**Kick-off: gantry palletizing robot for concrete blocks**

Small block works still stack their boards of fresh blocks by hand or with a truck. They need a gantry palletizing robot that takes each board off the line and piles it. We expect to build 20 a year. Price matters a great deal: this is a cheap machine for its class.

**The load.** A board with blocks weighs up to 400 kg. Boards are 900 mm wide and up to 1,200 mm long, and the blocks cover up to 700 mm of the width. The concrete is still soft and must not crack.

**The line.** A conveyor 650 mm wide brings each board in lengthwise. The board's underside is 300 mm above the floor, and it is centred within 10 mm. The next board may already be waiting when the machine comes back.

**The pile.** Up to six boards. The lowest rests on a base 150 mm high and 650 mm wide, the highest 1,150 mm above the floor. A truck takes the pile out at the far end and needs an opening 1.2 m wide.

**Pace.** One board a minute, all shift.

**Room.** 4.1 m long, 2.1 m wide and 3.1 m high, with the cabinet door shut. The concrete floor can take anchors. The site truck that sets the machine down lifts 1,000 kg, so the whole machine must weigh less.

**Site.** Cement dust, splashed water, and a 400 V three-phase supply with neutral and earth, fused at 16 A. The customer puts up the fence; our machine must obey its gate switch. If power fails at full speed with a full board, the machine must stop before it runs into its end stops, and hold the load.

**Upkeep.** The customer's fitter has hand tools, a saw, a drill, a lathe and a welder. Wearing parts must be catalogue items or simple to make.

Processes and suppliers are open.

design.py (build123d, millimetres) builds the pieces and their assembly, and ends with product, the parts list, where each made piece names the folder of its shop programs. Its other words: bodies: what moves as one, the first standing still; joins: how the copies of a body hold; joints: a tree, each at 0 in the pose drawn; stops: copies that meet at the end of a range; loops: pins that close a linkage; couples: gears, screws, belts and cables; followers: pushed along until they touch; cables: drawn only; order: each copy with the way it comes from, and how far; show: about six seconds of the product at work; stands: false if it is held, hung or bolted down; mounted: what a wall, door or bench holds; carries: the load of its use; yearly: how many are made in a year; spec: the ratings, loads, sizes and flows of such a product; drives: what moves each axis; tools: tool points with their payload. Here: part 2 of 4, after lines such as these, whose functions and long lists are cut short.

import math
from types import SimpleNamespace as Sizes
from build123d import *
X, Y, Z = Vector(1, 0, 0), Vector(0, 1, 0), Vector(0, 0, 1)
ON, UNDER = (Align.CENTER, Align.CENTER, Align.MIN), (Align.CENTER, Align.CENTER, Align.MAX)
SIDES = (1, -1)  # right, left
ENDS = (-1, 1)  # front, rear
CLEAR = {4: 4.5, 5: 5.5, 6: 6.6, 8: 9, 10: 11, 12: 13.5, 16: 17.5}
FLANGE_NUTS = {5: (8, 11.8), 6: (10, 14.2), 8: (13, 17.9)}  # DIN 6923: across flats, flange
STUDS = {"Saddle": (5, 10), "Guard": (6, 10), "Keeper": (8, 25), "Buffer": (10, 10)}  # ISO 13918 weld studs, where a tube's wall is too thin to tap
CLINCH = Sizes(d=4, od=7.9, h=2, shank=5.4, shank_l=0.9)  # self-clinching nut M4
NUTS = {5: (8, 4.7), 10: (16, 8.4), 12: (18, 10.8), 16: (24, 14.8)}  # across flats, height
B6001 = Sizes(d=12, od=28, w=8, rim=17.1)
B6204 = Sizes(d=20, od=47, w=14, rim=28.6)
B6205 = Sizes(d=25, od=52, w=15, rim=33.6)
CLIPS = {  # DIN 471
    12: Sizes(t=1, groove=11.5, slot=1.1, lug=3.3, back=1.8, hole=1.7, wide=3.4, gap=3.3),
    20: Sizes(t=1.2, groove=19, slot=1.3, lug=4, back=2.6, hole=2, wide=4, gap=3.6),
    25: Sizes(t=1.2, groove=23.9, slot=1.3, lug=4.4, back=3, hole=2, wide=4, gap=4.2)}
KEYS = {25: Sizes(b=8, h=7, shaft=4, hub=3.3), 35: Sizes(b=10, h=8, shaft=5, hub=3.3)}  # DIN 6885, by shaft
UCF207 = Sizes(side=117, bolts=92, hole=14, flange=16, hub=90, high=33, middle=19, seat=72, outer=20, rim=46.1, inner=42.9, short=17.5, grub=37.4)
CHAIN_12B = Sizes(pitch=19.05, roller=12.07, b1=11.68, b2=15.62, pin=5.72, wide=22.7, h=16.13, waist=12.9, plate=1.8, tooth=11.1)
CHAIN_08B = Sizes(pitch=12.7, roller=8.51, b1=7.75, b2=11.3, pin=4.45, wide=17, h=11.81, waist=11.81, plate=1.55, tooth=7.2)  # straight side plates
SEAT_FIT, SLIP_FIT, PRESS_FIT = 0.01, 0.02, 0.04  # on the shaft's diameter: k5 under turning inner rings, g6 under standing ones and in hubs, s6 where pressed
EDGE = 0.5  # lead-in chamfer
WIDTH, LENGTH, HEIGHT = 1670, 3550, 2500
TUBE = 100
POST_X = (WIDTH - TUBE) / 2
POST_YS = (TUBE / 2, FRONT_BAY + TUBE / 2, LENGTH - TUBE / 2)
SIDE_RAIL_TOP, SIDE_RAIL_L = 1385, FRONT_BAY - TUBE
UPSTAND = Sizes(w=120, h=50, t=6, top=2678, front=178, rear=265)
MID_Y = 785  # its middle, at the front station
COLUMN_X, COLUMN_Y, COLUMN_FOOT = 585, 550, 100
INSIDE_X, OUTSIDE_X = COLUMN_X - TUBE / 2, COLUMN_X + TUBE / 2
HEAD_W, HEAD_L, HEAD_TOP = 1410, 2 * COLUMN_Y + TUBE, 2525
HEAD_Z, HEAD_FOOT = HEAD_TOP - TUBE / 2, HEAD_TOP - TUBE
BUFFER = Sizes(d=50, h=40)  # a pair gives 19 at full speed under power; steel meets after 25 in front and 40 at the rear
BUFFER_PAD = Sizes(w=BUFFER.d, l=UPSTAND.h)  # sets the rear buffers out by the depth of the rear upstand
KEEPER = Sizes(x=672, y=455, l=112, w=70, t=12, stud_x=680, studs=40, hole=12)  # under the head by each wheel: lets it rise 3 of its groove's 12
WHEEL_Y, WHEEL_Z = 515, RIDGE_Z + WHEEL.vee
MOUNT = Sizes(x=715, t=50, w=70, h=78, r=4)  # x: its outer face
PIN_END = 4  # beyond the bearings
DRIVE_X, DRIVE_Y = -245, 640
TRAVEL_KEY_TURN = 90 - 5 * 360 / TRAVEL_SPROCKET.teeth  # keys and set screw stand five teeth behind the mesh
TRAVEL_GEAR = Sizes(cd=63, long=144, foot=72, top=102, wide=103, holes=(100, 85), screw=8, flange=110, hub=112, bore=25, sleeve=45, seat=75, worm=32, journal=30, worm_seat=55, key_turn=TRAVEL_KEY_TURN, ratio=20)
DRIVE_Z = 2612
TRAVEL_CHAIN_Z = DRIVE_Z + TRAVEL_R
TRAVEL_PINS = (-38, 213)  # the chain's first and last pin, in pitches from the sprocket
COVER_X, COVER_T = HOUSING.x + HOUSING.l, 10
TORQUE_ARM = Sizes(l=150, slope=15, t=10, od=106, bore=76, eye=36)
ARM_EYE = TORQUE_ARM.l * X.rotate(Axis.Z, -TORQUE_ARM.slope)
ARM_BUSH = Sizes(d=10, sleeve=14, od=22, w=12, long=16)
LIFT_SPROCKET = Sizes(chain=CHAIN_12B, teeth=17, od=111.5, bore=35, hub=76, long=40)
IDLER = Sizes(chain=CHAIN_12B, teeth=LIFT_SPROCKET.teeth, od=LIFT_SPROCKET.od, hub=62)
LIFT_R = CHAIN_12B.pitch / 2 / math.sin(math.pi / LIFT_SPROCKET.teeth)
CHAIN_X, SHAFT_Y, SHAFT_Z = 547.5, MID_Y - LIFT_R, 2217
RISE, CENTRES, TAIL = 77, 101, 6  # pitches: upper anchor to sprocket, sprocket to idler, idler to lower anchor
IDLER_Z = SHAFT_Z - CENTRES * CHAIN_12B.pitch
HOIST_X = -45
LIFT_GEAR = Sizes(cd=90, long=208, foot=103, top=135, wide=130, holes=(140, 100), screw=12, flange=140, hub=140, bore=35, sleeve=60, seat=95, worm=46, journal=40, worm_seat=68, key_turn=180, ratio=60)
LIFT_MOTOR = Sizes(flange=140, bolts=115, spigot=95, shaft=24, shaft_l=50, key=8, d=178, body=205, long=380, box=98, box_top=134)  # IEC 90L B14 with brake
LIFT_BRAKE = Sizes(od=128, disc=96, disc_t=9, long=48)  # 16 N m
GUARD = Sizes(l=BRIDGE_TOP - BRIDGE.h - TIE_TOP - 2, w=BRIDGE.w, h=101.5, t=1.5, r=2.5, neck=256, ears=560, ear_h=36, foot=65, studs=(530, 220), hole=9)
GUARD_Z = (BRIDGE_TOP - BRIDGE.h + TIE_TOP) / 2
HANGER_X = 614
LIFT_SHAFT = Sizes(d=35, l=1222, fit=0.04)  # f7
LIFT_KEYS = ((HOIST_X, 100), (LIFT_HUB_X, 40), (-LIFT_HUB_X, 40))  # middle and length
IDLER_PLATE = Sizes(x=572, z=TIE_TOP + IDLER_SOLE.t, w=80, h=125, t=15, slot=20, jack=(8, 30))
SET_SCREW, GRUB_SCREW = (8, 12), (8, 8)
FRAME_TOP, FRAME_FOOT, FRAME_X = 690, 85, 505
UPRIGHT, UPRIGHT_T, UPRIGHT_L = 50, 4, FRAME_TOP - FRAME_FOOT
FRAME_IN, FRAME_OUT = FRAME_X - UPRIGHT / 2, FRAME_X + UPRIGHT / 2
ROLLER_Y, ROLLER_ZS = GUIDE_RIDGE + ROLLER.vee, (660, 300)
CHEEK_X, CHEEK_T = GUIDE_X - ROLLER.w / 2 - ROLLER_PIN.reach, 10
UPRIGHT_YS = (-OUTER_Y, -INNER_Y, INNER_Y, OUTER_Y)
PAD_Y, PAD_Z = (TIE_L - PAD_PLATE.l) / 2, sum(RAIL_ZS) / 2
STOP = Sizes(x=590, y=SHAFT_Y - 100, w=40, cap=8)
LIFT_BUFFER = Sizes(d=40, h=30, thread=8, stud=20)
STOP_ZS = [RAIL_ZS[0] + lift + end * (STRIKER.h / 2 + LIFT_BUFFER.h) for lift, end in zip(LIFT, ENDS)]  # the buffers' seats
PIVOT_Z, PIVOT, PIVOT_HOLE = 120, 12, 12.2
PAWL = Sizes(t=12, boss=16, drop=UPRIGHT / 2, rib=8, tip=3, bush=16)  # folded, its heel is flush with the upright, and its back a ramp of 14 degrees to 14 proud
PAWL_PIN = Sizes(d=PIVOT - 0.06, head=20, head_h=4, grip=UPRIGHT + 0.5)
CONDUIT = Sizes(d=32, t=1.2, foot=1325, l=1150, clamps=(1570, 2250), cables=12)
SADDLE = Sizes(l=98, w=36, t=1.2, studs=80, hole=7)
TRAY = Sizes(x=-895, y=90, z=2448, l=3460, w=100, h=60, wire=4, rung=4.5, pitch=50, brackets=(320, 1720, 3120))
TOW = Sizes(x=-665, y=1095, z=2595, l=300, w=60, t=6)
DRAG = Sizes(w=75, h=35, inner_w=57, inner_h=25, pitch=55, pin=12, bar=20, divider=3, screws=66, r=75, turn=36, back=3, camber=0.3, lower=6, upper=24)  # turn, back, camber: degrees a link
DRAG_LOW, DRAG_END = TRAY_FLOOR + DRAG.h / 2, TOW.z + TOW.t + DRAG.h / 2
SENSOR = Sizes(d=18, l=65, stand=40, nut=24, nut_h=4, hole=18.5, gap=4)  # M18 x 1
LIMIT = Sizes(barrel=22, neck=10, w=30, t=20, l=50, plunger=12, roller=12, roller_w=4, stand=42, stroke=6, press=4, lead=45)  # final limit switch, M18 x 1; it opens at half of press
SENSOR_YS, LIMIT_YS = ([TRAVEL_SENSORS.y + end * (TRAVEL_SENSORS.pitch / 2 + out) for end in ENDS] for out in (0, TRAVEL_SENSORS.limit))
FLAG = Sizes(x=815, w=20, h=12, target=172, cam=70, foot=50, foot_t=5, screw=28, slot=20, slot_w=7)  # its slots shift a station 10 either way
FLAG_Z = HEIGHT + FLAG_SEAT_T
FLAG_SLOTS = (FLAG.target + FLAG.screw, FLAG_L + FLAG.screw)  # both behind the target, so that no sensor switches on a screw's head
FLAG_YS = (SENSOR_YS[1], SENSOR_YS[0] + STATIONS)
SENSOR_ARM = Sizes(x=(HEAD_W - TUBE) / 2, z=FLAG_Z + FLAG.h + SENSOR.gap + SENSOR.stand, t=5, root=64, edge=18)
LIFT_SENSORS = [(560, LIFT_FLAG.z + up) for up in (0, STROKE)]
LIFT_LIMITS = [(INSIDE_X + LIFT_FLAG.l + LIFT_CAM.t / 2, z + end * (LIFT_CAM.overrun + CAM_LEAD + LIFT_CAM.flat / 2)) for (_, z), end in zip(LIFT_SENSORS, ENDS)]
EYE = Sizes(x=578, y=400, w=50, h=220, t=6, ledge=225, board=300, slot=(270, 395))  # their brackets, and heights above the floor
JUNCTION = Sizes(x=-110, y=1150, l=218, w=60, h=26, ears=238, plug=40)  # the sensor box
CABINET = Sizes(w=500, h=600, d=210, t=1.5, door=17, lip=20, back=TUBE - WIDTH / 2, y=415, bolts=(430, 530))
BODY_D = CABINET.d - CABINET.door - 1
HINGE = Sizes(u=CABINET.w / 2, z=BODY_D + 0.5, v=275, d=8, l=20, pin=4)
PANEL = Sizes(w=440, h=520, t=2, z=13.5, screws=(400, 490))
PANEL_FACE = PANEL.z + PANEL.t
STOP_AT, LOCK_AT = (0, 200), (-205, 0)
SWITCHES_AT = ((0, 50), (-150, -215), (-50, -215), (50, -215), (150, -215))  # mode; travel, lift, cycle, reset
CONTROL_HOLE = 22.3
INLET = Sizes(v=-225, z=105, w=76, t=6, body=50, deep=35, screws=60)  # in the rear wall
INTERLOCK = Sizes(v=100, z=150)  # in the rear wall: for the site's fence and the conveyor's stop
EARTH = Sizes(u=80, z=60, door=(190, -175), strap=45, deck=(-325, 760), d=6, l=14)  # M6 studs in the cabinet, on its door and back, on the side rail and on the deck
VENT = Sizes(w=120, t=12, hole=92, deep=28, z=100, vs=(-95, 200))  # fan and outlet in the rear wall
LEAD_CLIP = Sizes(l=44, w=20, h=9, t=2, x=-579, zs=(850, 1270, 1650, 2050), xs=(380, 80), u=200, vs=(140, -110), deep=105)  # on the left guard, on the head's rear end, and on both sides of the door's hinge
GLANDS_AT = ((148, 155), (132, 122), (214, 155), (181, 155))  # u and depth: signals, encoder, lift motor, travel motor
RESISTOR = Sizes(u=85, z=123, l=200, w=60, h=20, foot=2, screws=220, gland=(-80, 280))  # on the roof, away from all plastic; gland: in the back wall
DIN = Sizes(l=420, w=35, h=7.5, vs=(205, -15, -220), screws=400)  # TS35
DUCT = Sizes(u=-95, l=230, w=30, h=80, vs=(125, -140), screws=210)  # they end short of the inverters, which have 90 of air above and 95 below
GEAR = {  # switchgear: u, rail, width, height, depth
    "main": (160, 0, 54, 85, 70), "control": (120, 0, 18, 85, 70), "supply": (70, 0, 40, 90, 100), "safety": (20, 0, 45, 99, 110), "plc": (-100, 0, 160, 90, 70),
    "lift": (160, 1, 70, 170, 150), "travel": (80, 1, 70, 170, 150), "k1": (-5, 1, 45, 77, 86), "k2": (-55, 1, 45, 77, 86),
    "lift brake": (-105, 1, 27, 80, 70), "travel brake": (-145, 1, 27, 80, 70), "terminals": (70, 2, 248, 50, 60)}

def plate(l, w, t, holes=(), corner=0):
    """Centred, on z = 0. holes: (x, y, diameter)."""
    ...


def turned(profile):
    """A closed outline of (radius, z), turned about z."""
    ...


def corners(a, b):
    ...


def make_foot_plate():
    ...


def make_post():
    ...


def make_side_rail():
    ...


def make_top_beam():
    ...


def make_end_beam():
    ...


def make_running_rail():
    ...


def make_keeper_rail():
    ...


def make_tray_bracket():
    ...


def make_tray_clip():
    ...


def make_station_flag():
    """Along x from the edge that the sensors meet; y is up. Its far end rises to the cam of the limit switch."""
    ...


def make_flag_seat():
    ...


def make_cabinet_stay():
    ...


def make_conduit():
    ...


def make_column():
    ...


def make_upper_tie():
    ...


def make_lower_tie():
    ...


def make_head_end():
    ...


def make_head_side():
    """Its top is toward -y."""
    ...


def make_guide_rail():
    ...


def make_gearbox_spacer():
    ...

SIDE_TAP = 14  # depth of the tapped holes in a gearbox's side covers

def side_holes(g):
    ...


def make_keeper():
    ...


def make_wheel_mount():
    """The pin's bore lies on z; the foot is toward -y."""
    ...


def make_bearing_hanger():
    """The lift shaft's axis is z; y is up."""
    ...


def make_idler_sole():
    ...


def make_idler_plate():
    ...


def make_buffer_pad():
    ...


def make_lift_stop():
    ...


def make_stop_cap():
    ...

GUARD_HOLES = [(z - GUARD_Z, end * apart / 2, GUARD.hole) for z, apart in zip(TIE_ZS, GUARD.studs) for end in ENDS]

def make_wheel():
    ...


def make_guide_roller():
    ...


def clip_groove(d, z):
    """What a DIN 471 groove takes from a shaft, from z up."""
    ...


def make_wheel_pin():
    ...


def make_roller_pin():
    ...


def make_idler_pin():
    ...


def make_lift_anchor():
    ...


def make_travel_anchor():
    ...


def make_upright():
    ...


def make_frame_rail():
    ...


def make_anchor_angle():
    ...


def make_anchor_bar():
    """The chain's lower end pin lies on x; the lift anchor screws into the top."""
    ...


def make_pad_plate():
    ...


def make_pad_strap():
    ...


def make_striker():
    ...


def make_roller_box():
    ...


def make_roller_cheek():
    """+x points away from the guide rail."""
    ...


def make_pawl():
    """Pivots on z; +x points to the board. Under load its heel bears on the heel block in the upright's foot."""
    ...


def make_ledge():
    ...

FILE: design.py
def make_pawl_pin():
    with BuildPart() as pin:
        Cylinder(PAWL_PIN.head / 2, PAWL_PIN.head_h, align=UNDER)
        Cylinder(PAWL_PIN.d / 2, PAWL_PIN.grip + PIN_END, align=ON)
        chamfer(pin.edges().filter_by(GeomType.CIRCLE).sort_by(Axis.Z)[-1], EDGE)
        add(clip_groove(PIVOT, PAWL_PIN.grip), mode=Mode.SUBTRACT)
    return pin.part


# ======== Bought: fasteners and bearings

def ring(bore, od, z0, z1):
    return turned([(bore / 2, z0), (od / 2, z0), (od / 2, z1), (bore / 2, z1)])


def hexagon(flats, z0, z1):
    with BuildPart() as prism:
        with BuildSketch(Plane.XY.offset(z0)):
            RegularPolygon(flats / 2, 6, major_radius=False)
        extrude(amount=z1 - z0)
    return prism.part


def make_cap_screw(d, length):
    """ISO 4762."""
    head, key = {5: (8.5, 4), 6: (10, 5), 8: (13, 6), 10: (16, 8), 12: (18, 10)}[d]
    with BuildPart() as screw:
        add(turned([(0, -length), (d / 2 - 0.6, -length), (d / 2, 0.6 - length), (d / 2, 0), (head / 2, 0), (head / 2, 0.9 * d), (head / 2 - 0.09 * d, d), (0, d)]))
        add(hexagon(key, 0.45 * d, d), mode=Mode.SUBTRACT)
    return screw.part


def make_button_screw(d, length):
    """ISO 7380."""
    head, key = {4: (7.6, 2.5), 5: (9.5, 3), 6: (10.5, 4), 8: (14, 5)}[d]
    high = 0.55 * d
    with BuildPart() as screw:
        with BuildSketch(Plane.XZ):
            with BuildLine():
                Polyline((0.22 * head, high), (0, high), (0, -length), (d / 2 - 0.6, -length), (d / 2, 0.6 - length), (d / 2, 0), (head / 2, 0), (head / 2, 0.15 * high))
                RadiusArc((head / 2, 0.15 * high), (0.22 * head, high), -0.6 * head)
            make_face()
        revolve(axis=Axis.Z)
        add(hexagon(key, 0.4 * high, high), mode=Mode.SUBTRACT)
    return screw.part


def make_set_screw(d, length):
    """ISO 4026."""
    with BuildPart() as screw:
        Cylinder(d / 2, length, align=UNDER)
        chamfer(screw.edges().sort_by(Axis.Z)[0], 0.6)
        add(hexagon(d / 2, -0.39 * length, 0), mode=Mode.SUBTRACT)
    return screw.part


def make_nut(d, locking=False):
    """ISO 4032, or ISO 7040 with its nylon ring."""
    flats, high = NUTS[d]
    bevel = 0.062 * flats
    with BuildPart() as nut:
        add(hexagon(flats, 0, high))
        add(turned([(d / 2, 0), (flats / 2 - 0.1, 0), (0.59 * flats, bevel), (0.59 * flats, high - bevel), (flats / 2 - 0.1, high), (d / 2, high)]), mode=Mode.INTERSECT)
        if locking:
            add(turned([(d / 2, high), (0.47 * flats, high), (0.4 * flats, high + 0.3 * d), (d / 2, high + 0.3 * d)]))
    return nut.part


def make_flange_nut(d):
    """DIN 6923; the locking teeth under its flange aren't drawn."""
    flats, flange = FLANGE_NUTS[d]
    with BuildPart() as nut:
        add(hexagon(flats, 0, d))
        add(turned([(0, 0), (flange / 2, 0), (flange / 2, 1), (flats / 2 - 0.5, 2), (0, 2)]))
        Hole(d / 2)
    return nut.part


def make_weld_stud(d, length):
    with BuildPart() as stud:
        Cylinder(d / 2, length, align=ON)
        Cylinder(d / 2 + 0.75, 1, align=ON)
    return stud.part


def make_clinch_nut():
    with BuildPart() as nut:
        add(ring(CLINCH.d, CLINCH.od, 0, CLINCH.h))
        add(ring(CLINCH.d, CLINCH.shank, -CLINCH.shank_l, 0))
    return nut.part


def make_washer(size):
    return ring(size.d, size.od, 0, size.t)


def make_circlip(d):
    clip = CLIPS[d]
    inner, across = clip.groove / 2, (clip.gap + clip.wide) / 2
    with BuildPart() as circlip:
        with BuildSketch():
            with Locations((0, 0.2 * clip.back)):
                Circle(inner + 0.8 * clip.back)
            with Locations((0, -0.6 * inner)), GridLocations(2 * across, 0, 2, 1):
                Rectangle(clip.wide, inner + clip.lug, align=(Align.CENTER, Align.MAX))
            Circle(inner + clip.lug, mode=Mode.INTERSECT)
            Circle(inner, mode=Mode.SUBTRACT)
            Rectangle(clip.gap, inner + 2 * clip.lug, align=(Align.CENTER, Align.MAX), mode=Mode.SUBTRACT)
            with Locations((0, -math.sqrt((inner + clip.lug - clip.hole) ** 2 - across ** 2))), GridLocations(2 * across, 0, 2, 1):
                Circle(clip.hole / 2, mode=Mode.SUBTRACT)
        extrude(amount=clip.t)
    return circlip.part


def make_key(d, length):
    """DIN 6885 A, for a shaft of that diameter."""
    with BuildPart() as key:
        with BuildSketch():
            SlotOverall(length, KEYS[d].b)
        extrude(amount=KEYS[d].h)
        chamfer(key.edges().filter_by(Plane.XY), 0.3)
    return key.part


def make_inner_ring(size):
    return ring(size.d, size.rim, 0, size.w)


def make_outer_ring(size):
    with BuildPart() as outer:
        add(ring(size.rim + 0.1, size.od, 0, size.w))
        with Locations((0, 0, 0), (0, 0, size.w)):
            Cylinder((size.od + size.d - size.rim) / 2, 0.6, mode=Mode.SUBTRACT)  # the seals lie a little deep
    return outer.part


def make_pawl_bush():
    return ring(PIVOT, PAWL.bush + PRESS_FIT, 0, PAWL.t)


def make_flanged_housing():
    u = UCF207
    with BuildPart() as housing:
        add(plate(u.side, u.side, u.flange, [(x, y, u.hole) for x, y in corners(u.bolts, u.bolts)], corner=(u.side - u.bolts) / 2))
        with Locations((0, 0, u.flange)):
            Cone(u.hub / 2, 0.46 * u.hub, u.high - u.flange, align=ON)
        with Locations(Plane((0, 0, (u.flange + u.high) / 2), z_dir=-Y)):
            Cylinder(3.5, u.hub / 2 + 8, align=ON)  # grease nipple
        Hole(u.rim / 2 + 0.05)  # the insert's outer ring is drawn as one with its housing
        with Locations((0, 0, 0), (0, 0, 2 * u.middle)):
            Cylinder(u.seat / 2 - 2, 2 * u.middle - u.outer, mode=Mode.SUBTRACT)
    return housing.part


GRUB_WAYS = [X.rotate(Axis.Z, turn) for turn in (-30, -150)]


def make_flanged_inner_ring():
    u = UCF207
    with BuildPart() as inner:
        add(ring(LIFT_SHAFT.d, u.rim, u.middle - u.short, u.middle - u.short + u.inner))
        with Locations(*(Plane(u.grub * Z + u.rim / 2 * way, z_dir=way) for way in GRUB_WAYS)):
            Hole(GRUB_SCREW[0] / 2, u.rim / 2)  # two grub screws lock it to the shaft
    return inner.part


def make_arm_bush():
    """The rubber, in its thin steel shell."""
    return ring(ARM_BUSH.sleeve, ARM_BUSH.od + PRESS_FIT, -ARM_BUSH.w / 2, ARM_BUSH.w / 2)


def make_arm_bush_sleeve():
    return ring(ARM_BUSH.d + 0.2, ARM_BUSH.sleeve, -ARM_BUSH.long / 2, ARM_BUSH.long / 2)


def make_buffer():
    d, length = STUDS["Buffer"]
    with BuildPart() as buffer:
        Cylinder(BUFFER.d / 2, BUFFER.h, align=ON)
        fillet(buffer.edges().sort_by(Axis.Z)[-1], 4)
        with Locations(Plane((0, 0, 0), z_dir=-Z)):
            CounterBoreHole(d / 2, d / 2 + 1, 1.5, length + 1)
    return buffer.part


def make_lift_buffer():
    with BuildPart() as buffer:
        Cylinder(LIFT_BUFFER.d / 2, LIFT_BUFFER.h, align=ON)
        fillet(buffer.edges().sort_by(Axis.Z)[-1], 3)
        Cylinder(LIFT_BUFFER.thread / 2, LIFT_BUFFER.stud, align=UNDER)
    return buffer.part


# ======== Bought: chains and sprockets

def toothed_disc(size):
    """ISO 606 teeth, centred on z = 0; a gap points along +x."""
    chain, n = size.chain, size.teeth
    p, half, thin = chain.pitch / 2 / math.sin(math.pi / n), chain.tooth / 2, 0.13 * chain.pitch
    seat, flank, span = 0.505 * chain.roller, 0.12 * chain.roller * (n + 2), math.radians(60 - 45 / n)
    start = (p - seat * math.cos(span), seat * math.sin(span))
    cx, cy = p - (seat + flank) * math.cos(span), (seat + flank) * math.sin(span)
    far, r, root = math.hypot(cx, cy), size.od / 2 + 0.3, (size.od - chain.pitch) / 2
    turn = math.atan2(cy, cx) - math.acos((far ** 2 + r ** 2 - flank ** 2) / (2 * far * r))
    tip = (r * math.cos(turn), r * math.sin(turn))
    with BuildPart() as disc:
        add(turned([(0, -half), (root, -half), (size.od / 2, thin - half), (size.od / 2, half - thin), (root, half), (0, half)]))
        with BuildSketch(mode=Mode.PRIVATE) as gap:
            with BuildLine():
                RadiusArc(start, tip, -flank)
                Polyline(tip, (r + 1, tip[1]), (r + 1, 0))
                mirror(about=Plane.XZ)
                ThreePointArc(start, (p - seat, 0), (start[0], -start[1]))
            make_face()
        with BuildSketch(), PolarLocations(0, n):
            add(gap.sketch)
        extrude(amount=half, both=True, mode=Mode.SUBTRACT)
    return disc.part


def make_sprocket(size):
    """Finished bore with keyway; a set screw bears on the key. The hub points along +z."""
    key, back = KEYS[size.bore], -size.chain.tooth / 2
    with BuildPart() as sprocket:
        add(toothed_disc(size))
        with Locations((0, 0, back)):
            Cylinder(size.hub / 2, size.long, align=ON)
        Hole(size.bore / 2)
        Box(size.bore / 2 + key.hub, key.b, 2 * size.long, align=(Align.MIN, Align.CENTER, Align.CENTER), mode=Mode.SUBTRACT)
        with Locations(Plane((size.hub / 2, 0, back + size.long / 2), z_dir=X)):
            Hole(SET_SCREW[0] / 2, size.hub / 2)
    return sprocket.part


def make_idler_sprocket():
    """With the outer ring of its sealed bearing."""
    with BuildPart() as idler:
        add(toothed_disc(IDLER))
        Cylinder(IDLER.hub / 2, B6204.w)
        Hole(B6204.rim / 2 + 0.05)
        with Locations((0, 0, B6204.w / 2), (0, 0, -B6204.w / 2)):
            Cylinder(B6204.od / 2 - 4, 1, mode=Mode.SUBTRACT)
    return idler.part


def chain_link(chain, outer):
    inside, thick = (chain.b2 / 2 + 0.05, chain.plate) if outer else (chain.b1 / 2, (chain.b2 - chain.b1) / 2)
    with BuildPart() as link:
        with BuildSketch(Plane.XY.offset(inside), Plane.XY.offset(-inside - thick)):
            with GridLocations(chain.pitch, 0, 2, 1):
                Circle(chain.h / 2)
            Rectangle(chain.pitch, chain.waist)
        extrude(amount=thick)
        with GridLocations(chain.pitch, 0, 2, 1):
            if outer:
                Cylinder(chain.pin / 2, chain.wide)
            else:
                Cylinder(chain.roller / 2, chain.b1)
                Hole(chain.pin / 2 + 0.04)
    return link.part.solid()


def roller_chain(chain, pins):
    """Links from pin to pin in the xy plane, with a connecting link at each end."""
    links = [chain_link(chain, outer=True), chain_link(chain, outer=False)]
    places = [Location((p + q) / 2, (0, 0, math.degrees(math.atan2(q.Y - p.Y, q.X - p.X)))) for p, q in zip(pins, pins[1:])]
    return Part(Compound([links[k % 2].moved(place) for k, place in enumerate(places)]).wrapped)


def make_lift_chain():
    """From the upper anchor over the sprocket (at the origin), round the idler and up to the lower anchor."""
    p, wrap = CHAIN_12B.pitch, LIFT_SPROCKET.teeth / 2
    pins = []
    for k in range(-RISE, LIFT_SPROCKET.teeth + CENTRES + TAIL + 1):
        if k <= 0:
            pins.append(Vector(LIFT_R, k * p))
        elif k <= wrap:
            pins.append(Vector(LIFT_R, 0).rotate(Axis.Z, 180 * k / wrap))
        elif k <= wrap + CENTRES:
            pins.append(Vector(-LIFT_R, (wrap - k) * p))
        elif k <= 2 * wrap + CENTRES:
            pins.append(Vector(0, -CENTRES * p) + Vector(LIFT_R, 0).rotate(Axis.Z, 180 * (k - CENTRES) / wrap))
        else:
            pins.append(Vector(LIFT_R, (k - 2 * wrap - 2 * CENTRES) * p))
    return roller_chain(CHAIN_12B, pins)


def make_travel_chain():
    return roller_chain(CHAIN_08B, [Vector(k * CHAIN_08B.pitch, 0) for k in range(TRAVEL_PINS[0], TRAVEL_PINS[1] + 1)])


# ======== Bought: worm gearmotors. The gearbox's output lies on z, its worm along x at y = cd, its foot at -y, its motor at +x.

RACE, SEAL = 14, 7  # widths of the gearbox's bearings and lip seals


def worm_axis(g):
    return Plane((0, g.cd, 0), x_dir=Y, z_dir=X)


def make_gearbox_housing(g, motor):
    wall, crown = g.top - g.cd, g.holes[0] / 2
    lug, sole, taps = g.long / 2 - crown + 1.2 * g.screw, 1.6 * g.screw, side_holes(g)
    with BuildPart() as housing:
        Cylinder(g.foot - 8, g.wide - 24)  # the wheel's drum
        Cylinder(0.74 * g.foot, g.wide)  # side covers
        with Locations((0, (g.top - g.foot) / 2)):
            with GridLocations(0, g.top + g.foot - sole, 1, 2):
                Box(g.long, sole, g.wide)  # mounting faces
            with Locations((0, 0, g.wide / 2 - 6), (0, 0, 6 - g.wide / 2)), GridLocations(g.long - lug, g.top + g.foot - lug, 2, 2):
                Box(lug, lug, 12)  # corner lugs
            with Locations(*((0, 0, k * (g.wide - 30) / 6) for k in range(-3, 4))):
                Box(g.long - 4, g.top + g.foot - 4, 4)  # cooling fins
        with Locations(worm_axis(g)):
            Box(2 * wall - 4, 2 * wall - 4, g.long)
            with Locations((0, 0, g.flange)):
                Cylinder(wall - 1, g.flange - g.long / 2 + 1, align=UNDER)
                Cylinder(motor.flange / 2, 10, align=UNDER)
                with PolarLocations(motor.bolts / 2, 4, 45):
                    add(hexagon(1.6 * motor.key, -15, -10))  # the motor's screws
                Cylinder(motor.spigot / 2, 8, mode=Mode.SUBTRACT)
            Hole(g.worm_seat / 2)
            with Locations((0, 0, -g.long / 2)):
                with Locations((wall - lug / 2, 0)), GridLocations(0, g.wide - 20, 1, 2):
                    Box(lug, 20, 10, align=ON)
                    Hole(g.screw / 2, 8)
                with Locations((-wall - 10, 0, -2)):
                    Cylinder(10, 20, align=ON)  # oil plug
                    add(hexagon(8, 0, 4), mode=Mode.SUBTRACT)
        Cylinder(g.cd - g.worm / 2 + 4, 0.4 * g.cd + 10, mode=Mode.SUBTRACT)  # oil bath
        Hole(g.seat / 2)
        with Locations((0, 0, g.wide / 2), (0, 0, -g.wide / 2)):
            with Locations(*taps):
                Cylinder(g.screw / 2 - 1, 2 * SIDE_TAP, mode=Mode.SUBTRACT)
            with Locations((-crown, -crown), (crown, -crown)):
                Cylinder(g.screw / 2, 24, mode=Mode.SUBTRACT)
        with Locations(Plane.XZ.offset(g.foot)), GridLocations(*g.holes, 2, 2):
            Hole(g.screw / 2, sole)  # tapped feet; some makes have through holes for nuts here
    return housing.part


def make_gearbox_bearings(g):
    """Two for the wheel and two for the worm, each as one ring."""
    with BuildPart() as bearings:
        for end in ENDS:
            add(ring(g.sleeve + 0.04, g.seat, end * (g.wide / 2 - SEAL - 2 - RACE), end * (g.wide / 2 - SEAL - 2)))
            with Locations(worm_axis(g)):
                add(ring(g.journal + 0.04, g.worm_seat, end * (g.long / 2 - SEAL - 2 - RACE), end * (g.long / 2 - SEAL - 2)))
    return bearings.part


def make_gearbox_seals(g):
    with BuildPart() as seals:
        for end in ENDS:
            add(ring(g.sleeve, g.seat, end * (g.wide / 2 - SEAL - 1), end * (g.wide / 2 - 1)))
        with Locations(worm_axis(g)):
            add(ring(g.journal, g.worm_seat, g.long / 2 - SEAL - 1, g.long / 2 - 1))
            add(ring(0, g.worm_seat, 1 - g.long / 2, SEAL - g.long / 2))  # end cap
    return seals.part


def make_worm_wheel(g):
    """Bronze rim on the hollow output shaft; the teeth aren't drawn."""
    key = KEYS[g.bore]
    with BuildPart() as wheel:
        Cylinder(g.cd - g.worm / 2 - 0.5, 0.4 * g.cd)
        Cylinder(g.sleeve / 2 + 4, g.wide - 2 * (SEAL + 2 + RACE) - 0.1)
        Cylinder(g.sleeve / 2, g.hub)
        Hole(g.bore / 2)
        Box(g.bore / 2 + key.hub, key.b, g.hub, rotation=(0, 0, g.key_turn), align=(Align.MIN, Align.CENTER, Align.CENTER), mode=Mode.SUBTRACT)
    return wheel.part


def motor_shaft_end(motor):
    with BuildPart() as end:
        Cylinder(motor.shaft / 2, motor.shaft_l, align=ON)
        with Locations((0, motor.shaft / 2, 5)):
            Box(motor.key, 5, motor.shaft_l - 5, align=ON)
    return end.part


def make_worm(g, motor):
    """In the motor's coordinates; the motor's shaft is keyed into its bore. The thread isn't drawn."""
    with BuildPart() as worm:
        add(ring(0, g.journal, 5, g.flange + g.long / 2 - SEAL - 2))
        with Locations((0, 0, g.flange)):
            Cylinder(g.worm / 2, g.long - 2 * (SEAL + 2 + RACE) - 0.1)
        add(motor_shaft_end(motor), mode=Mode.SUBTRACT)
    return worm.part


SHIELD, BOX_Z = 22, -85  # a motor's end shields, and the middle of its terminal box


def motor_gland(motor):
    """Where the cable enters, in the motor's coordinates."""
    return Vector(-motor.box / 2 - 22, motor.box_top - 26, BOX_Z)


def make_motor_housing(motor):
    """The flange's face lies on z = 0, the motor runs to -z, the terminal box faces +y."""
    with BuildPart() as housing:
        with BuildSketch(Plane.XY.offset(-SHIELD - 12)):
            Circle(0.44 * motor.d)
            with PolarLocations(0.45 * motor.d - 2, 32):
                Rectangle(0.1 * motor.d, 3)  # fins
        extrude(amount=SHIELD + 12 - motor.body)
        add(turned([(0, 3), (motor.spigot / 2, 3), (motor.spigot / 2, 0), (motor.flange / 2, 0), (motor.flange / 2, -14), (0.48 * motor.d, -24), (0.48 * motor.d, -SHIELD - 12), (0, -SHIELD - 12)]))
        with BuildSketch(Plane((0, motor.box_top, BOX_Z), x_dir=X, z_dir=Y)):
            RectangleRounded(motor.box, motor.box, 10)
        extrude(amount=0.4 * motor.d - motor.box_top)
        fillet(housing.faces().sort_by(Axis.Y)[-1].edges(), 4)
        with BuildSketch(Plane((0, motor.box_top - 9, BOX_Z), x_dir=X, z_dir=Y)):
            RectangleRounded(motor.box + 5, motor.box + 5, 12)  # the lid's rim
        extrude(amount=-5)
        with Locations(Plane((0, motor.box_top, BOX_Z), x_dir=X, z_dir=Y)), GridLocations(motor.box - 22, motor.box - 22, 2, 2):
            Cylinder(4, 2.5, align=ON)  # the lid's screws
        with Locations((motor.d / 2, 0, BOX_Z)):
            Box(0.1 * motor.d, 36, 64, align=(Align.MAX, Align.CENTER, Align.CENTER))  # the pad of the rating plate
        with Locations(Plane(motor_gland(motor), z_dir=X)):
            Cylinder(10, 24, align=ON)
        add(ring(0, 0.78 * motor.d, SHIELD - motor.body, -SHIELD - 6), mode=Mode.SUBTRACT)
        Hole(motor.shaft / 2 + 0.02)  # the shields carry the rotor's bearings
    return housing.part


def make_motor_stator(motor):
    """The lamination stack with a winding head at each end."""
    front, back, bore = -SHIELD - 10, SHIELD + 4 - motor.body, 0.46 * motor.d
    with BuildPart() as stator:
        add(ring(bore, 0.78 * motor.d, back + 20, front - 20))
        add(ring(bore + 6, 0.68 * motor.d, back, front))
    return stator.part


ENCODER = Sizes(d=76, l=40, z=-LIFT_MOTOR.body - LIFT_BRAKE.long - 20)  # hollow shaft, on the brake's back


def make_motor_rotor(motor, brake):
    with BuildPart() as rotor:
        add(motor_shaft_end(motor))
        Cylinder(motor.shaft / 2, motor.long - 20, align=UNDER)
        add(ring(0, 0.46 * motor.d - 1, SHIELD + 24 - motor.body, -SHIELD - 30))  # squirrel cage
        with Locations((0, 0, 36 - motor.long)):
            Cylinder(motor.shaft, 24)
            with PolarLocations(0.25 * motor.d, 7):
                Box(0.28 * motor.d, 3, 24)  # fan
        add(ring(0, brake.disc, -motor.body - brake.disc_t, -motor.body - 0.1))
    return rotor.part


def make_motor_brake(motor, size):
    """Coil body, closing springs and armature, on three sleeves from the rear shield (z = 0)."""
    with BuildPart() as brake:
        add(ring(motor.shaft + 12, size.od, -size.long, -size.disc_t - 0.1))
        with PolarLocations(size.od / 2 - 8, 3):
            Cylinder(5, size.long + 6, align=UNDER)
    return brake.part


def make_motor_encoder():
    return ring(LIFT_MOTOR.shaft + 0.1, ENCODER.d, -LIFT_BRAKE.long - ENCODER.l, -LIFT_BRAKE.long)


def make_motor_cowl(motor, encoder=False):
    mesh = 0.066 * motor.d
    with BuildPart() as cowl:
        add(ring(0, motor.d, -motor.long, -motor.body))
        fillet(cowl.edges().sort_by(Axis.Z)[0], 0.11 * motor.d)
        offset(amount=-3, openings=cowl.faces().sort_by(Axis.Z)[-1])
        with BuildSketch(Plane.XY.offset(-motor.long)):
            with Locations(*((i * mesh, j * mesh) for i in range(-5, 6) for j in range(-5, 6) if 1.5 < math.hypot(i, j) < 5.4)):
                Rectangle(0.7 * mesh, 0.7 * mesh)  # air grille
        extrude(amount=4, mode=Mode.SUBTRACT)
        add(ring(1.6 * mesh, 2.6 * mesh, -motor.long - 1, -motor.long))  # the bead round its blank middle
        add(ring(motor.d - 2, motor.d + 2, -0.55 * motor.long - 0.45 * motor.body, -motor.body))  # the sleeve over the brake
        with Locations(*(Plane((motor.d / 2) * way - (motor.body + 10) * Z, z_dir=way) for way in (X.rotate(Axis.Z, turn) for turn in range(45, 360, 90)))):
            Cylinder(4, 3.5, align=ON)  # its screws
        if encoder:
            with Locations(Plane((0, -motor.d / 2, ENCODER.z), z_dir=-Y)):
                Hole(5, 5)  # for its cable
    return cowl.part


# ======== Bought: cable ways and sensors

def make_cable_tray():
    """Welded wire mesh along y; the long wires lie on z = 0."""
    floor, side = TRAY.wire + TRAY.rung / 2, (TRAY.w - TRAY.rung) / 2
    with BuildPart() as rung:
        with BuildLine(Plane.XZ) as path:
            FilletPolyline((-side, TRAY.h), (-side, floor), (side, floor), (side, TRAY.h), radius=5)
        with BuildSketch(Plane(path.line @ 0, z_dir=Z)):
            Circle(TRAY.rung / 2)
        sweep()
    with BuildPart() as wires:
        with BuildSketch(Plane.XZ):
            for s in SIDES:
                with Locations(*((s * x, TRAY.wire / 2) for x in (14, 42)), *((s * (TRAY.w + TRAY.wire) / 2, z) for z in (TRAY.h / 2, TRAY.h - 3))):
                    Circle(TRAY.wire / 2)
        extrude(amount=-TRAY.l)
    return Part(Compound([*wires.solids(), *(rung.solid().moved(Pos(0, y)) for y in range(5, TRAY.l, TRAY.pitch))]).wrapped)


def make_drag_link(tapped=False):
    """From its pins on z to its eyes one pitch along x. An end bracket is a link with two M5 inserts."""
    leaf = (DRAG.w - DRAG.inner_w) / 4 - 0.1
    with BuildPart() as link:
        with Locations((DRAG.pitch / 2, 0)):
            Box(DRAG.bar - 2, DRAG.h, DRAG.w)
            Box(DRAG.bar, DRAG.inner_h, DRAG.inner_w, mode=Mode.SUBTRACT)
            Box(DRAG.bar - 2, DRAG.h, DRAG.divider)
        with BuildSketch(Plane.XY.offset(DRAG.inner_w / 2), Plane.XY.offset(-DRAG.inner_w / 2 - leaf)):
            Circle(DRAG.h / 2)
            Rectangle(DRAG.pitch / 2, DRAG.h, align=(Align.MIN, Align.CENTER))
        extrude(amount=leaf)
        with BuildSketch(Plane.XY.offset(DRAG.w / 2 - leaf), Plane.XY.offset(-DRAG.w / 2)), Locations((DRAG.pitch, 0)):
            Circle(DRAG.h / 2)
            Rectangle(DRAG.pitch / 2, DRAG.h, align=(Align.MAX, Align.CENTER))
            Circle(DRAG.pin / 2 + 0.1, mode=Mode.SUBTRACT)
        extrude(amount=leaf)
        for side in SIDES:
            add(ring(0, DRAG.pin, side * DRAG.inner_w / 2, side * DRAG.w / 2))
        if tapped:
            with Locations(*(Plane((DRAG.pitch / 2, 0, side * DRAG.screws / 2), z_dir=Y) for side in SIDES)):
                Hole(5 / 2)
    return link.part


def make_conduit_bush():
    with BuildPart() as bush:
        Cylinder(CONDUIT.d / 2, 2, align=ON)
        Cylinder((CONDUIT.d + PRESS_FIT) / 2 - CONDUIT.t, 15, align=UNDER)  # its ribs are drawn as they sit
        with GridLocations(0, CONDUIT.cables, 1, 2):
            Hole(10.5 / 2)
    return bush.part


def make_conduit_saddle():
    """The post's face is y = 0."""
    with BuildPart() as saddle:
        with BuildSketch():
            RectangleRounded(2 * (CONDUIT.d + SADDLE.t), 2 * (CONDUIT.d + SADDLE.t), CONDUIT.d / 2 + SADDLE.t)
            Rectangle(SADDLE.l, 2 * SADDLE.t)
            RectangleRounded(2 * CONDUIT.d, 2 * CONDUIT.d, CONDUIT.d / 2, mode=Mode.SUBTRACT)
            Rectangle(SADDLE.l, SADDLE.l, align=(Align.CENTER, Align.MIN), mode=Mode.INTERSECT)
        extrude(amount=SADDLE.w / 2, both=True)
        with Locations(Plane.XZ), GridLocations(SADDLE.studs, 0, 2, 1):
            Hole(SADDLE.hole / 2)
    return saddle.part


def make_sensor():
    """With its front nut, which seats on z = 0; it looks along -z."""
    with BuildPart() as sensor:
        add(ring(0, SENSOR.d, -SENSOR.stand, SENSOR.l - SENSOR.stand))
        add(hexagon(SENSOR.nut, -SENSOR.nut_h, 0))
    return sensor.part


def make_limit_switch():
    """With its back nut, which seats on z = 0; the plunger points to -z, and the lead leaves along x."""
    with BuildPart() as switch:
        add(ring(LIMIT.plunger + 0.1, SENSOR.d, -LIMIT.barrel, 0))
        add(hexagon(SENSOR.nut, 0, SENSOR.nut_h))
        Cylinder(SENSOR.d / 2, LIMIT.neck, align=ON)
        with Locations((0, 0, LIMIT.neck)):
            add(plate(LIMIT.w, LIMIT.t, LIMIT.l, corner=2))
    return switch.part


def make_limit_plunger():
    """Its roller, which runs along x, is drawn as one with it."""
    axle = LIMIT.roller / 2 - LIMIT.stand
    with BuildPart() as plunger:
        add(ring(0, LIMIT.plunger, axle + 1, -LIMIT.stroke))
        with Locations((0, 0, axle)):
            Cylinder(LIMIT.roller / 2, LIMIT.roller_w, rotation=(90, 0, 0))
    return plunger.part


def thin_nut(d, flats, high):
    with BuildPart() as nut:
        add(hexagon(flats, 0, high))
        Hole(d / 2)
    return nut.part


def make_sensor_nut():
    return thin_nut(SENSOR.d, SENSOR.nut, SENSOR.nut_h)


EAR_T = 4
PORTS = [(14 * across, 34 * (row - 2.5)) for across in ENDS for row in range(6)]


def make_sensor_box():
    """With the keyed M12 plugs of its eleven leads, and a blind one."""
    with BuildPart() as box:
        add(plate(JUNCTION.w, JUNCTION.l, JUNCTION.h, corner=6))
        add(plate(24, JUNCTION.ears + 16, EAR_T, [(0, end * JUNCTION.ears / 2, CLEAR[4]) for end in ENDS], corner=4))
        with Locations(*((x, y, JUNCTION.h) for x, y in PORTS)):
            add(turned([(0, 0), (7.5, 0), (7.5, 12), (6.5, 12), (6.5, 28), (4, JUNCTION.plug), (0, JUNCTION.plug)]))
    return box.part


def make_supply_inlet():
    """IEC 60309, 16 A, five poles; its flange seats on z = 0."""
    with BuildPart() as inlet:
        add(plate(INLET.w, INLET.w, INLET.t, [(x, y, CLEAR[5]) for x, y in corners(INLET.screws, INLET.screws)], corner=8))
        Cylinder(INLET.body / 2, INLET.deep, align=UNDER)
        add(ring(50, 56, INLET.t, INLET.t + 37))
        with Locations((0, 0, INLET.t)), PolarLocations(13.3, 5):
            Cylinder(2.5, 30, align=ON)
    return inlet.part


# ======== Bought: the cabinet and what it holds. Its back lies on z = 0; x is u and y is v.

def knuckles(d, start, length):
    """A length of both door hinges."""
    with BuildPart() as pair:
        with Locations(*(Plane((HINGE.u, end * HINGE.v + start, HINGE.z), z_dir=Y) for end in ENDS)):
            Cylinder(d / 2, length, align=ON)
    return pair.part

def make_cabinet():
    c = CABINET
    with BuildPart() as body:
        add(plate(c.w, c.h, BODY_D, corner=3))
        with Locations((0, 0, c.t)):
            Box(c.w - 2 * c.t, c.h - 2 * c.t, BODY_D - 2 * c.t, align=ON, mode=Mode.SUBTRACT)
            Box(c.w - 2 * c.lip, c.h - 2 * c.lip, BODY_D, align=ON, mode=Mode.SUBTRACT)
        with GridLocations(*PANEL.screws, 2, 2):
            add(ring(6, 14, c.t, PANEL.z))  # M6 bosses for the mounting plate
        with GridLocations(*c.bolts, 2, 2):
            Cylinder(CLEAR[8] / 2, 2 * c.t, mode=Mode.SUBTRACT)
        with Locations(*(Plane((u, -c.h / 2, z), z_dir=-Y) for u, z in GLANDS_AT), Plane((-c.w / 2, INTERLOCK.v, INTERLOCK.z), z_dir=-X), Plane((*RESISTOR.gland, 0), z_dir=-Z)):
            Hole(20.2 / 2, c.t)  # M20
        with Locations(*(Plane((RESISTOR.u + end * RESISTOR.screws / 2, c.h / 2, RESISTOR.z), z_dir=Y) for end in ENDS)):
            Hole(CLEAR[5] / 2, c.t)
        with Locations(Plane((-c.w / 2, INLET.v, INLET.z), z_dir=-X)):
            Hole(INLET.body / 2 + 0.5, c.t)
            with GridLocations(INLET.screws, INLET.screws, 2, 2):
                Hole(CLEAR[5] / 2, c.t)
        with Locations(*((-c.w / 2, v, VENT.z) for v in VENT.vs)):
            Box(2 * c.t, VENT.hole, VENT.hole, mode=Mode.SUBTRACT)
        add(knuckles(HINGE.d + 1, 0, 2 * HINGE.l + 3), mode=Mode.SUBTRACT)  # the door lifts off
        add(knuckles(HINGE.d, -HINGE.l, HINGE.l))
        add(knuckles(HINGE.pin, 0, HINGE.l))
    return body.part


def make_cabinet_door():
    c = CABINET
    with BuildPart() as door:
        with Locations((0, 0, c.d - c.door)):
            add(plate(c.w, c.h, c.door, [(u, v, CONTROL_HOLE) for u, v in (STOP_AT, LOCK_AT, *SWITCHES_AT)], corner=3))
            Box(c.w - 2 * c.t, c.h - 2 * c.t, c.door - c.t, align=ON, mode=Mode.SUBTRACT)
        add(knuckles(HINGE.d + 1, -HINGE.l - 1, HINGE.l + 1), mode=Mode.SUBTRACT)
        add(knuckles(HINGE.d, 0, HINGE.l))
        add(knuckles(HINGE.pin + 0.1, 0, HINGE.l), mode=Mode.SUBTRACT)
    return door.part


def make_vent(fan=False):
    """A louvred filter grille that snaps into the wall, whose outside is z = 0."""
    with BuildPart() as vent:
        add(plate(VENT.w, VENT.w, VENT.t, corner=6))
        Box(VENT.hole, VENT.hole, VENT.deep, align=UNDER)
        with Locations((0, 0, VENT.t - 2)):
            Box(VENT.hole - 3, VENT.hole - 3, VENT.t + VENT.deep, align=UNDER, mode=Mode.SUBTRACT)
            with GridLocations(0, 11, 1, 8):
                Box(VENT.hole - 6, 8, 4, mode=Mode.SUBTRACT)
        with BuildSketch(Plane.XZ):
            Polygon((VENT.hole / 2, -CABINET.t), (VENT.hole / 2, -CABINET.t - 4), (VENT.hole / 2 + 0.5, -CABINET.t), align=None)  # barbs
            mirror(about=Plane.YZ)
        extrude(amount=10, both=True)
        if fan:
            with Locations((0, 0, -VENT.deep)):
                Box(5, VENT.hole, 3, align=ON)
                Cylinder(17, 25, align=ON)
            with Locations((0, 0, 14 - VENT.deep)), PolarLocations(29, 7):
                Box(27, 20, 1.2, rotation=(45, 0, 0))  # the impeller is drawn as one with its motor
    return vent.part


def make_earth_stud():
    """With its ring lug, lock washer and nut."""
    with BuildPart() as stud:
        Cylinder(EARTH.d / 2, EARTH.l, align=ON)
        Cylinder(EARTH.d, 4, align=ON)
        add(hexagon(10, 4, 9))
    return stud.part


def make_lead_clip():
    with BuildPart() as clip:
        Box(LEAD_CLIP.l, LEAD_CLIP.w, LEAD_CLIP.h, align=ON)
        offset(amount=-LEAD_CLIP.t, openings=clip.faces().filter_by(Axis.Y))
    return clip.part


def control_body(bezel, high, pocket, deep):
    """The fixed part of a 22 mm door fitting; the door's face is z = 0."""
    with BuildPart() as body:
        Cylinder(bezel / 2, high, align=ON)
        chamfer(body.edges().sort_by(Axis.Z)[-1], 1.2)
        Cylinder(22 / 2, 13, align=UNDER)  # M22 x 1.5
        with Locations((0, 0, high)):
            Hole(pocket / 2 + 0.1, deep)
    return body.part


def make_lock_body():
    return control_body(28, 4, 14, 17)


def make_lock_nut():
    return thin_nut(22, 27, 5)


def make_lock_cam():
    """A quarter turn takes its tongue from behind the cabinet's lip."""
    behind = BODY_D - CABINET.t - CABINET.d
    with BuildPart() as cam:
        add(ring(0, 14, behind, 4))
        with BuildSketch(Plane.XY.offset(behind)), Locations((-14, 0)):
            SlotCenterToCenter(28, 18)
        extrude(amount=-4)
        with Locations((0, 0, 4)):
            Box(2, 14, 6, mode=Mode.SUBTRACT)
    return cam.part


def make_stop_body():
    with BuildPart() as body:
        add(control_body(29.5, 11, 18, 6))
        add(ring(29, 60, 0, 1.5))  # the yellow disc
    return body.part


def make_stop_head():
    with BuildPart() as head:
        add(ring(0, 40, 20, 39))
        fillet(head.edges().sort_by(Axis.Z)[-1], 8)
        add(ring(0, 18, 10, 20))
    return head.part


def make_switch_body():
    return control_body(30, 10, 23, 8)


def make_switch_handle():
    with BuildPart() as handle:
        add(ring(0, 23, 2, 11))
        with BuildSketch(Plane.XY.offset(11)):
            RectangleRounded(8, 28, 3.5)
        extrude(amount=15, taper=3)
    return handle.part


def make_contact_block():
    """Fixing ring, carrier and two contacts; the ring seats on z = 0, inside the door."""
    with BuildPart() as block:
        add(ring(22, 29, -13, 0))
        with Locations((0, 0, -13)):
            Box(30, 34, 5, align=UNDER)
            with GridLocations(20, 0, 2, 1):
                Box(9.8, 40, 31, align=UNDER)
        with Locations((0, 0, -44)), GridLocations(20, 30, 2, 2):
            Cylinder(3, 4, mode=Mode.SUBTRACT)  # terminal screws
    return block.part


def make_cable_gland():
    with BuildPart() as gland:
        add(hexagon(25, 0, 17))
        add(turned([(0, -9), (10, -9), (10, 0), (12, 0), (12, 21), (8, 27), (0, 27)]))
        Hole(10.2 / 2)
    return gland.part


def make_interlock_socket():
    """M12, eight poles, in an M20 barrel; its shoulder seats on z = 0."""
    with BuildPart() as socket:
        add(hexagon(24, 0, 4))
        add(ring(0, 20, -9, 0))
        add(ring(12, 15, 4, 14))
        add(ring(0, 8, 4, 13))
    return socket.part


def make_gland_nut():
    return thin_nut(20, 26, 6)


def make_din_rail():
    with BuildPart() as rail:
        with BuildSketch(Plane.YZ):
            Polygon((0, 0), (13.5, 0), (13.5, DIN.h - 1), (DIN.w / 2, DIN.h - 1), (DIN.w / 2, DIN.h), (12.5, DIN.h), (12.5, 1), (0, 1), align=None)
            mirror(about=Plane.YZ)
        extrude(amount=DIN.l / 2, both=True)
        with GridLocations(DIN.screws, 0, 2, 1):
            Hole(CLEAR[4] / 2)
    return rail.part


def make_wire_duct():
    with BuildPart() as duct:
        Box(DUCT.l, DUCT.w, DUCT.h, align=ON)
        with Locations((0, 0, 1)):
            Box(DUCT.l, DUCT.w - 3, DUCT.h, align=ON, mode=Mode.SUBTRACT)
        with Locations((0, 0, 10)), GridLocations(10, 0, DUCT.l // 10 - 1, 1):
            Box(6, DUCT.w, DUCT.h - 16, align=ON, mode=Mode.SUBTRACT)
        with GridLocations(DUCT.screws, 0, 2, 1):
            Hole(CLEAR[4] / 2)
    return duct.part


def make_braking_resistor():
    """A ribbed aluminium case on two feet, which stand on z = 0."""
    size = RESISTOR
    with BuildPart() as resistor:
        with Locations((0, 0, size.h)):
            Box(size.l, size.w, size.h - size.foot, align=UNDER)
            with GridLocations(0, 8, 1, 6):
                Box(size.l, 4, 4, mode=Mode.SUBTRACT)
        with GridLocations(size.screws, 0, 2, 1):
            Box(30, 40, size.foot, align=ON)
            Hole(CLEAR[5] / 2)
    return resistor.part


def make_switchgear(name, poles=1, fins=False):
    """A unit that snaps on a TS35 rail, whose face is z = 0."""
    w, h, deep = GEAR[name][2:]
    with BuildPart() as unit:
        with BuildSketch(Plane.YZ):
            Polygon((0, 0), (DIN.w / 2, 0), (DIN.w / 2, -1), (DIN.w / 2 - 0.5, -1), (DIN.w / 2 + 0.5, -4), (DIN.w / 2 + 1.5, -4), (DIN.w / 2 + 1.5, 0), (h / 2, 0),
                    (h / 2, deep - 14), (h / 2 - 18, deep - 14), (h / 2 - 18, deep), (0, deep), align=None)
            mirror(about=Plane.YZ)
        extrude(amount=w / 2, both=True)
        with Locations((0, 0, deep - 14)), GridLocations(w / poles, h - 16, poles, 2):
            Hole(2, 5)  # terminal screws
        if fins:
            with Locations((0, 0, 14)), GridLocations(8, 0, int(w / 8) - 1, 1):
                Box(5, h, 16, mode=Mode.SUBTRACT)
    return unit.part


# ======== Places

def at(x, y, z, along=Z, across=None):
    """Puts a piece's origin at x, y, z, its z axis along and its x axis across."""
    return Plane((x, y, z), x_dir=(Y if along.X else X) if across is None else across, z_dir=along).location


POSTS = [(side * POST_X, y) for y in POST_YS[::-1] for side in SIDES]  # from the rear; the last carries the conduits
HALVES = [at(0, MID_Y, 0, Z, side * X) for side in SIDES]  # the carriage's left half is its right half turned round
WHEEL_PINS = [half * at(MOUNT.x, end * WHEEL_Y, WHEEL_Z, X) for half in HALVES for end in ENDS]
ROLLER_PINS = [half * at(CHEEK_X, end * ROLLER_Y, z, X, end * Y) for half in HALVES for end in ENDS for z in ROLLER_ZS]
IDLER_PINS = [at(side * IDLER_PLATE.x, SHAFT_Y, IDLER_Z, -side * X) for side in SIDES]
PAWLS = [half * at(FRAME_X, y - PAWL.t / 2, PIVOT_Z, Y, -X) for half in HALVES for y in UPRIGHT_YS]
PAWL_PINS = [half * at(FRAME_X, y, PIVOT_Z, Y if y < 0 else -Y) * Pos(Z=-UPRIGHT / 2) for half in HALVES for y in UPRIGHT_YS]
PADS = [half * at(FRAME_OUT, end * PAD_Y, PAD_Z, X) for half in HALVES for end in ENDS]
LIFT_STOPS = [at(side * STOP.x, STOP.y, z, -end * Z) for side in SIDES for z, end in zip(STOP_ZS, ENDS)]
BUFFERS = [half * at(side * COLUMN_X, -HEAD_L / 2 - out, HEAD_Z, -Y) for half, out in zip(HALVES, (0, BUFFER_PAD.l)) for side in SIDES]
KEEPERS = [half * at(KEEPER.x, end * KEEPER.y, HEAD_FOOT, -Z) for half in HALVES for end in ENDS]
KEEPER_STUDS = [keeper * Pos(KEEPER.stud_x - KEEPER.x, end * KEEPER.studs / 2) for keeper in KEEPERS for end in ENDS]
FLAGS = [at(FLAG.x - end * FLAG.w / 2, y, FLAG_Z, end * X, end * Y) for y, end in zip(FLAG_YS, ENDS)]
FLAG_SCREWS = [flag * at(x, FLAG.foot_t, FLAG.w / 2, Y) for flag in FLAGS for x in FLAG_SLOTS]
GUARDS = [at(side * (OUTSIDE_X + GUARD.t), SHAFT_Y, GUARD_Z, -side * X, Z) for side in SIDES]
FLANGED = [at(side * HANGER_X, SHAFT_Y, SHAFT_Z, -side * X, -side * Y) for side in SIDES]
GUARD_STUDS = [guard * at(x, y, GUARD.t, -Z) for guard in GUARDS for x, y, _ in GUARD_HOLES]
SADDLE_STUDS = [at(-WIDTH / 2, (TUBE + end * SADDLE.studs) / 2, z, -X) for z in CONDUIT.clamps for end in ENDS]
UPSTAND_YS = (TUBE, LENGTH - TUBE - UPSTAND.h)
TRAVEL_NUTS = [at(0, y, TRAVEL_CHAIN_Z, -end * Y) * turn for y, end in zip(UPSTAND_YS, ENDS) for turn in (Pos(), at(0, 0, -UPSTAND.t, -Z))]
LIFT_BOX, TRAVEL_BOX = at(HOIST_X, SHAFT_Y, SHAFT_Z, X, -Y), at(DRIVE_X, DRIVE_Y, DRIVE_Z, X)
LIFT_FLANGE, TRAVEL_FLANGE = [box * at(g.flange, g.cd, 0, -X) for box, g in ((LIFT_BOX, LIFT_GEAR), (TRAVEL_BOX, TRAVEL_GEAR))]
COVER = at(COVER_X, DRIVE_Y, DRIVE_Z, X)
TRAVEL_AXIS = TRAVEL_BOX * Rot(Z=TRAVEL_KEY_TURN) * Pos(Z=-DRIVE_X)  # z is the machine's x; the keys lie toward x
TRAVEL_KEY_WAY = Plane(TRAVEL_AXIS).x_dir
ARM = TRAVEL_BOX * Pos(Z=TRAVEL_GEAR.wide / 2)
ARM_END = ARM * Pos(ARM_EYE) * Pos(Z=TORQUE_ARM.t / 2)
GUARD_BACK = SHAFT_Y + GUARD.w / 2
SENSORS = [  # place, and the thickness of what it is fixed in: lift, travel, ledges, board
    *((at(-x, GUARD_BACK - GUARD.t, z, Y), GUARD.t) for x, z in LIFT_SENSORS),
    *((at(FLAG.x, y, SENSOR_ARM.z), SENSOR_ARM.t) for y in SENSOR_YS),
    *((half * at(EYE.x, EYE.y, EYE.ledge, X), EYE.t) for half in HALVES),
    (HALVES[1] * at(EYE.x, EYE.y, EYE.board, X), EYE.t)]
LIMITS = [  # bottom, top, front, rear
    *((at(-x, GUARD_BACK, z, Y, Z), GUARD.t) for x, z in LIFT_LIMITS),
    *((at(FLAG.x, y, SENSOR_ARM.z + SENSOR_ARM.t, Z, -end * Y), SENSOR_ARM.t) for y, end in zip(LIMIT_YS, ENDS))]
HEAD_CLIPS = [at(x, MID_Y + COLUMN_Y, HEAD_TOP, Z, Y) for x in LEAD_CLIP.xs]
BOX = at(CABINET.back, CABINET.y, SIDE_RAIL_TOP + CABINET.h / 2, -X, -Y)
DOOR = BOX * Pos(Z=CABINET.d)
EARTH_STUDS = [BOX * at(EARTH.u, CABINET.t - CABINET.h / 2, EARTH.z, Y), DOOR * at(*EARTH.door, -CABINET.t, -Z),
               *(at(CABINET.back, CABINET.y, SIDE_RAIL_TOP + side * EARTH.strap, X) for side in SIDES), at(*EARTH.deck, HEAD_TOP)]
GLANDS = [*(BOX * at(u, -CABINET.h / 2, z, -Y) for u, z in GLANDS_AT), BOX * at(*RESISTOR.gland, 0, -Z)]
ROOF = BOX * at(RESISTOR.u, CABINET.h / 2, RESISTOR.z, Y)
SUPPLY = BOX * at(-CABINET.w / 2, INLET.v, INLET.z, -X)
SOCKET = BOX * at(-CABINET.w / 2, INTERLOCK.v, INTERLOCK.z, -X)
RAILED = {name: BOX * Pos(u, DIN.vs[rail], PANEL_FACE + DIN.h) for name, (u, rail, *_) in GEAR.items()}


def drag_headings(rolled=0):
    """Degrees from +y of each link of the drag chain, from the fixed bracket to the towed one, once that many links have rolled off its upper run."""
    count = DRAG.upper - int(rolled)
    bend = [(k + 1 - rolled % 1) * DRAG.turn for k in range(180 // DRAG.turn)]
    arch = [(k - (count - 1) / 2) * DRAG.camber for k in range(count)]
    drop = sum(math.sin(math.radians(a)) for a in bend) - (DRAG_END - DRAG_LOW) / DRAG.pitch
    tilt = math.degrees(math.asin(drop / sum(math.cos(math.radians(a)) for a in arch)))
    return [*[0] * (1 + DRAG.lower + int(rolled)), *bend, *(180 + tilt + a for a in arch), 180]


DRAG_WAYS = [Y.rotate(Axis.X, heading) for heading in drag_headings()]
DRAG_LINKS = [at(*(Vector(TRAY.x, TOW.y - DRAG.pitch / 2, DRAG_END) - DRAG.pitch * sum(DRAG_WAYS[k:], Vector())), X, way) for k, way in enumerate(DRAG_WAYS)]
DRAG_FIXED_Y = DRAG_LINKS[0].position.Y + DRAG.pitch / 2


def seats(pins, size):
    return [pin * Pos(Z=size.reach + z) for pin in pins for z in (size.play / 2, size.span - size.play / 2 - size.bearing.w)]


def on_pins(pins, size, part):
    """That part of the way along each pin's journal."""
    return [pin * Pos(Z=size.reach + part * size.span) for pin in pins]


def key_floor(d):
    return d / 2 - KEYS[d].shaft


def key_top(d):
    return key_floor(d) + KEYS[d].h


if __name__ == "__main__":
    foot_plate, post, side_rail, top_beam, end_beam, running_rail = make_foot_plate(), make_post(), make_side_rail(), make_top_beam(), make_end_beam(), make_running_rail()
    tray_bracket, tray_clip, flag, stay, conduit, saddle = make_tray_bracket(), make_tray_clip(), make_station_flag(), make_cabinet_stay(), make_conduit(), make_conduit_saddle()
    column, lower_tie, upper_tie, head_end, head_side, guide_rail = make_column(), make_lower_tie(), make_upper_tie(), make_head_end(), make_head_side(), make_guide_rail()
    spacer, wheel_mount, hanger, idler_sole, idler_plate = make_gearbox_spacer(), make_wheel_mount(), make_bearing_hanger(), make_idler_sole(), make_idler_plate()
    buffer_pad, buffer, lift_stop, wheel, wheel_pin, idler_pin, idler = make_buffer_pad(), make_buffer(), make_lift_stop(), make_wheel(), make_wheel_pin(), make_idler_pin(), make_idler_sprocket()
    upright, frame_rail, anchor_angle, pad_plate = make_upright(), make_frame_rail(), make_anchor_angle(), make_pad_plate()
    pad_strap, striker, stop_cap, flag_seat, lift_buffer, keeper, keeper_rail = make_pad_strap(), make_striker(), make_stop_cap(), make_flag_seat(), make_lift_buffer(), make_keeper(), make_keeper_rail()
    roller_box, cheek, roller, roller_pin = make_roller_box(), make_roller_cheek(), make_guide_roller(), make_roller_pin()
    anchor_bar, grub_screw, drag_link, drag_bracket = make_anchor_bar(), make_set_screw(*GRUB_SCREW), make_drag_link(), make_drag_link(tapped=True)
    pawl, pawl_bush, pawl_pin, ledge, lift_anchor, travel_anchor = make_pawl(), make_pawl_bush(), make_pawl_pin(), make_ledge(), make_lift_anchor(), make_travel_anchor()
    lift_chain, lift_sprocket, flanged_housing, flanged_ring = make_lift_chain(), make_sprocket(LIFT_SPROCKET), make_flanged_housing(), make_flanged_inner_ring()
    inner_6205, outer_6205, inner_6001, outer_6001, inner_6204 = make_inner_ring(B6205), make_outer_ring(B6205), make_inner_ring(B6001), make_outer_ring(B6001), make_inner_ring(B6204)
    clip_12, clip_20, clip_25, sprocket_key, set_screw = make_circlip(12), make_circlip(20), make_circlip(25), make_key(LIFT_SHAFT.d, LIFT_KEYS[1][1]), make_set_screw(*SET_SCREW)
    nut_5, nut_12, locknut_10, locknut_16 = make_nut(5), make_nut(12), make_nut(10, locking=True), make_nut(16, locking=True)
    cap = {size: make_cap_screw(*size) for size in ((6, 10), (6, 12), (6, 20), (6, 30), (10, 30), (10, 40), (10, 80), (12, 30), (12, 60))}
    button = {size: make_button_screw(*size) for size in ((4, 6), (4, 8), (4, 20), (5, 12), (5, 16), (5, 20), (6, 12), (8, 12))}
    stud, flange_nut = {use: make_weld_stud(*size) for use, size in STUDS.items()}, {d: make_flange_nut(d) for d in FLANGE_NUTS}
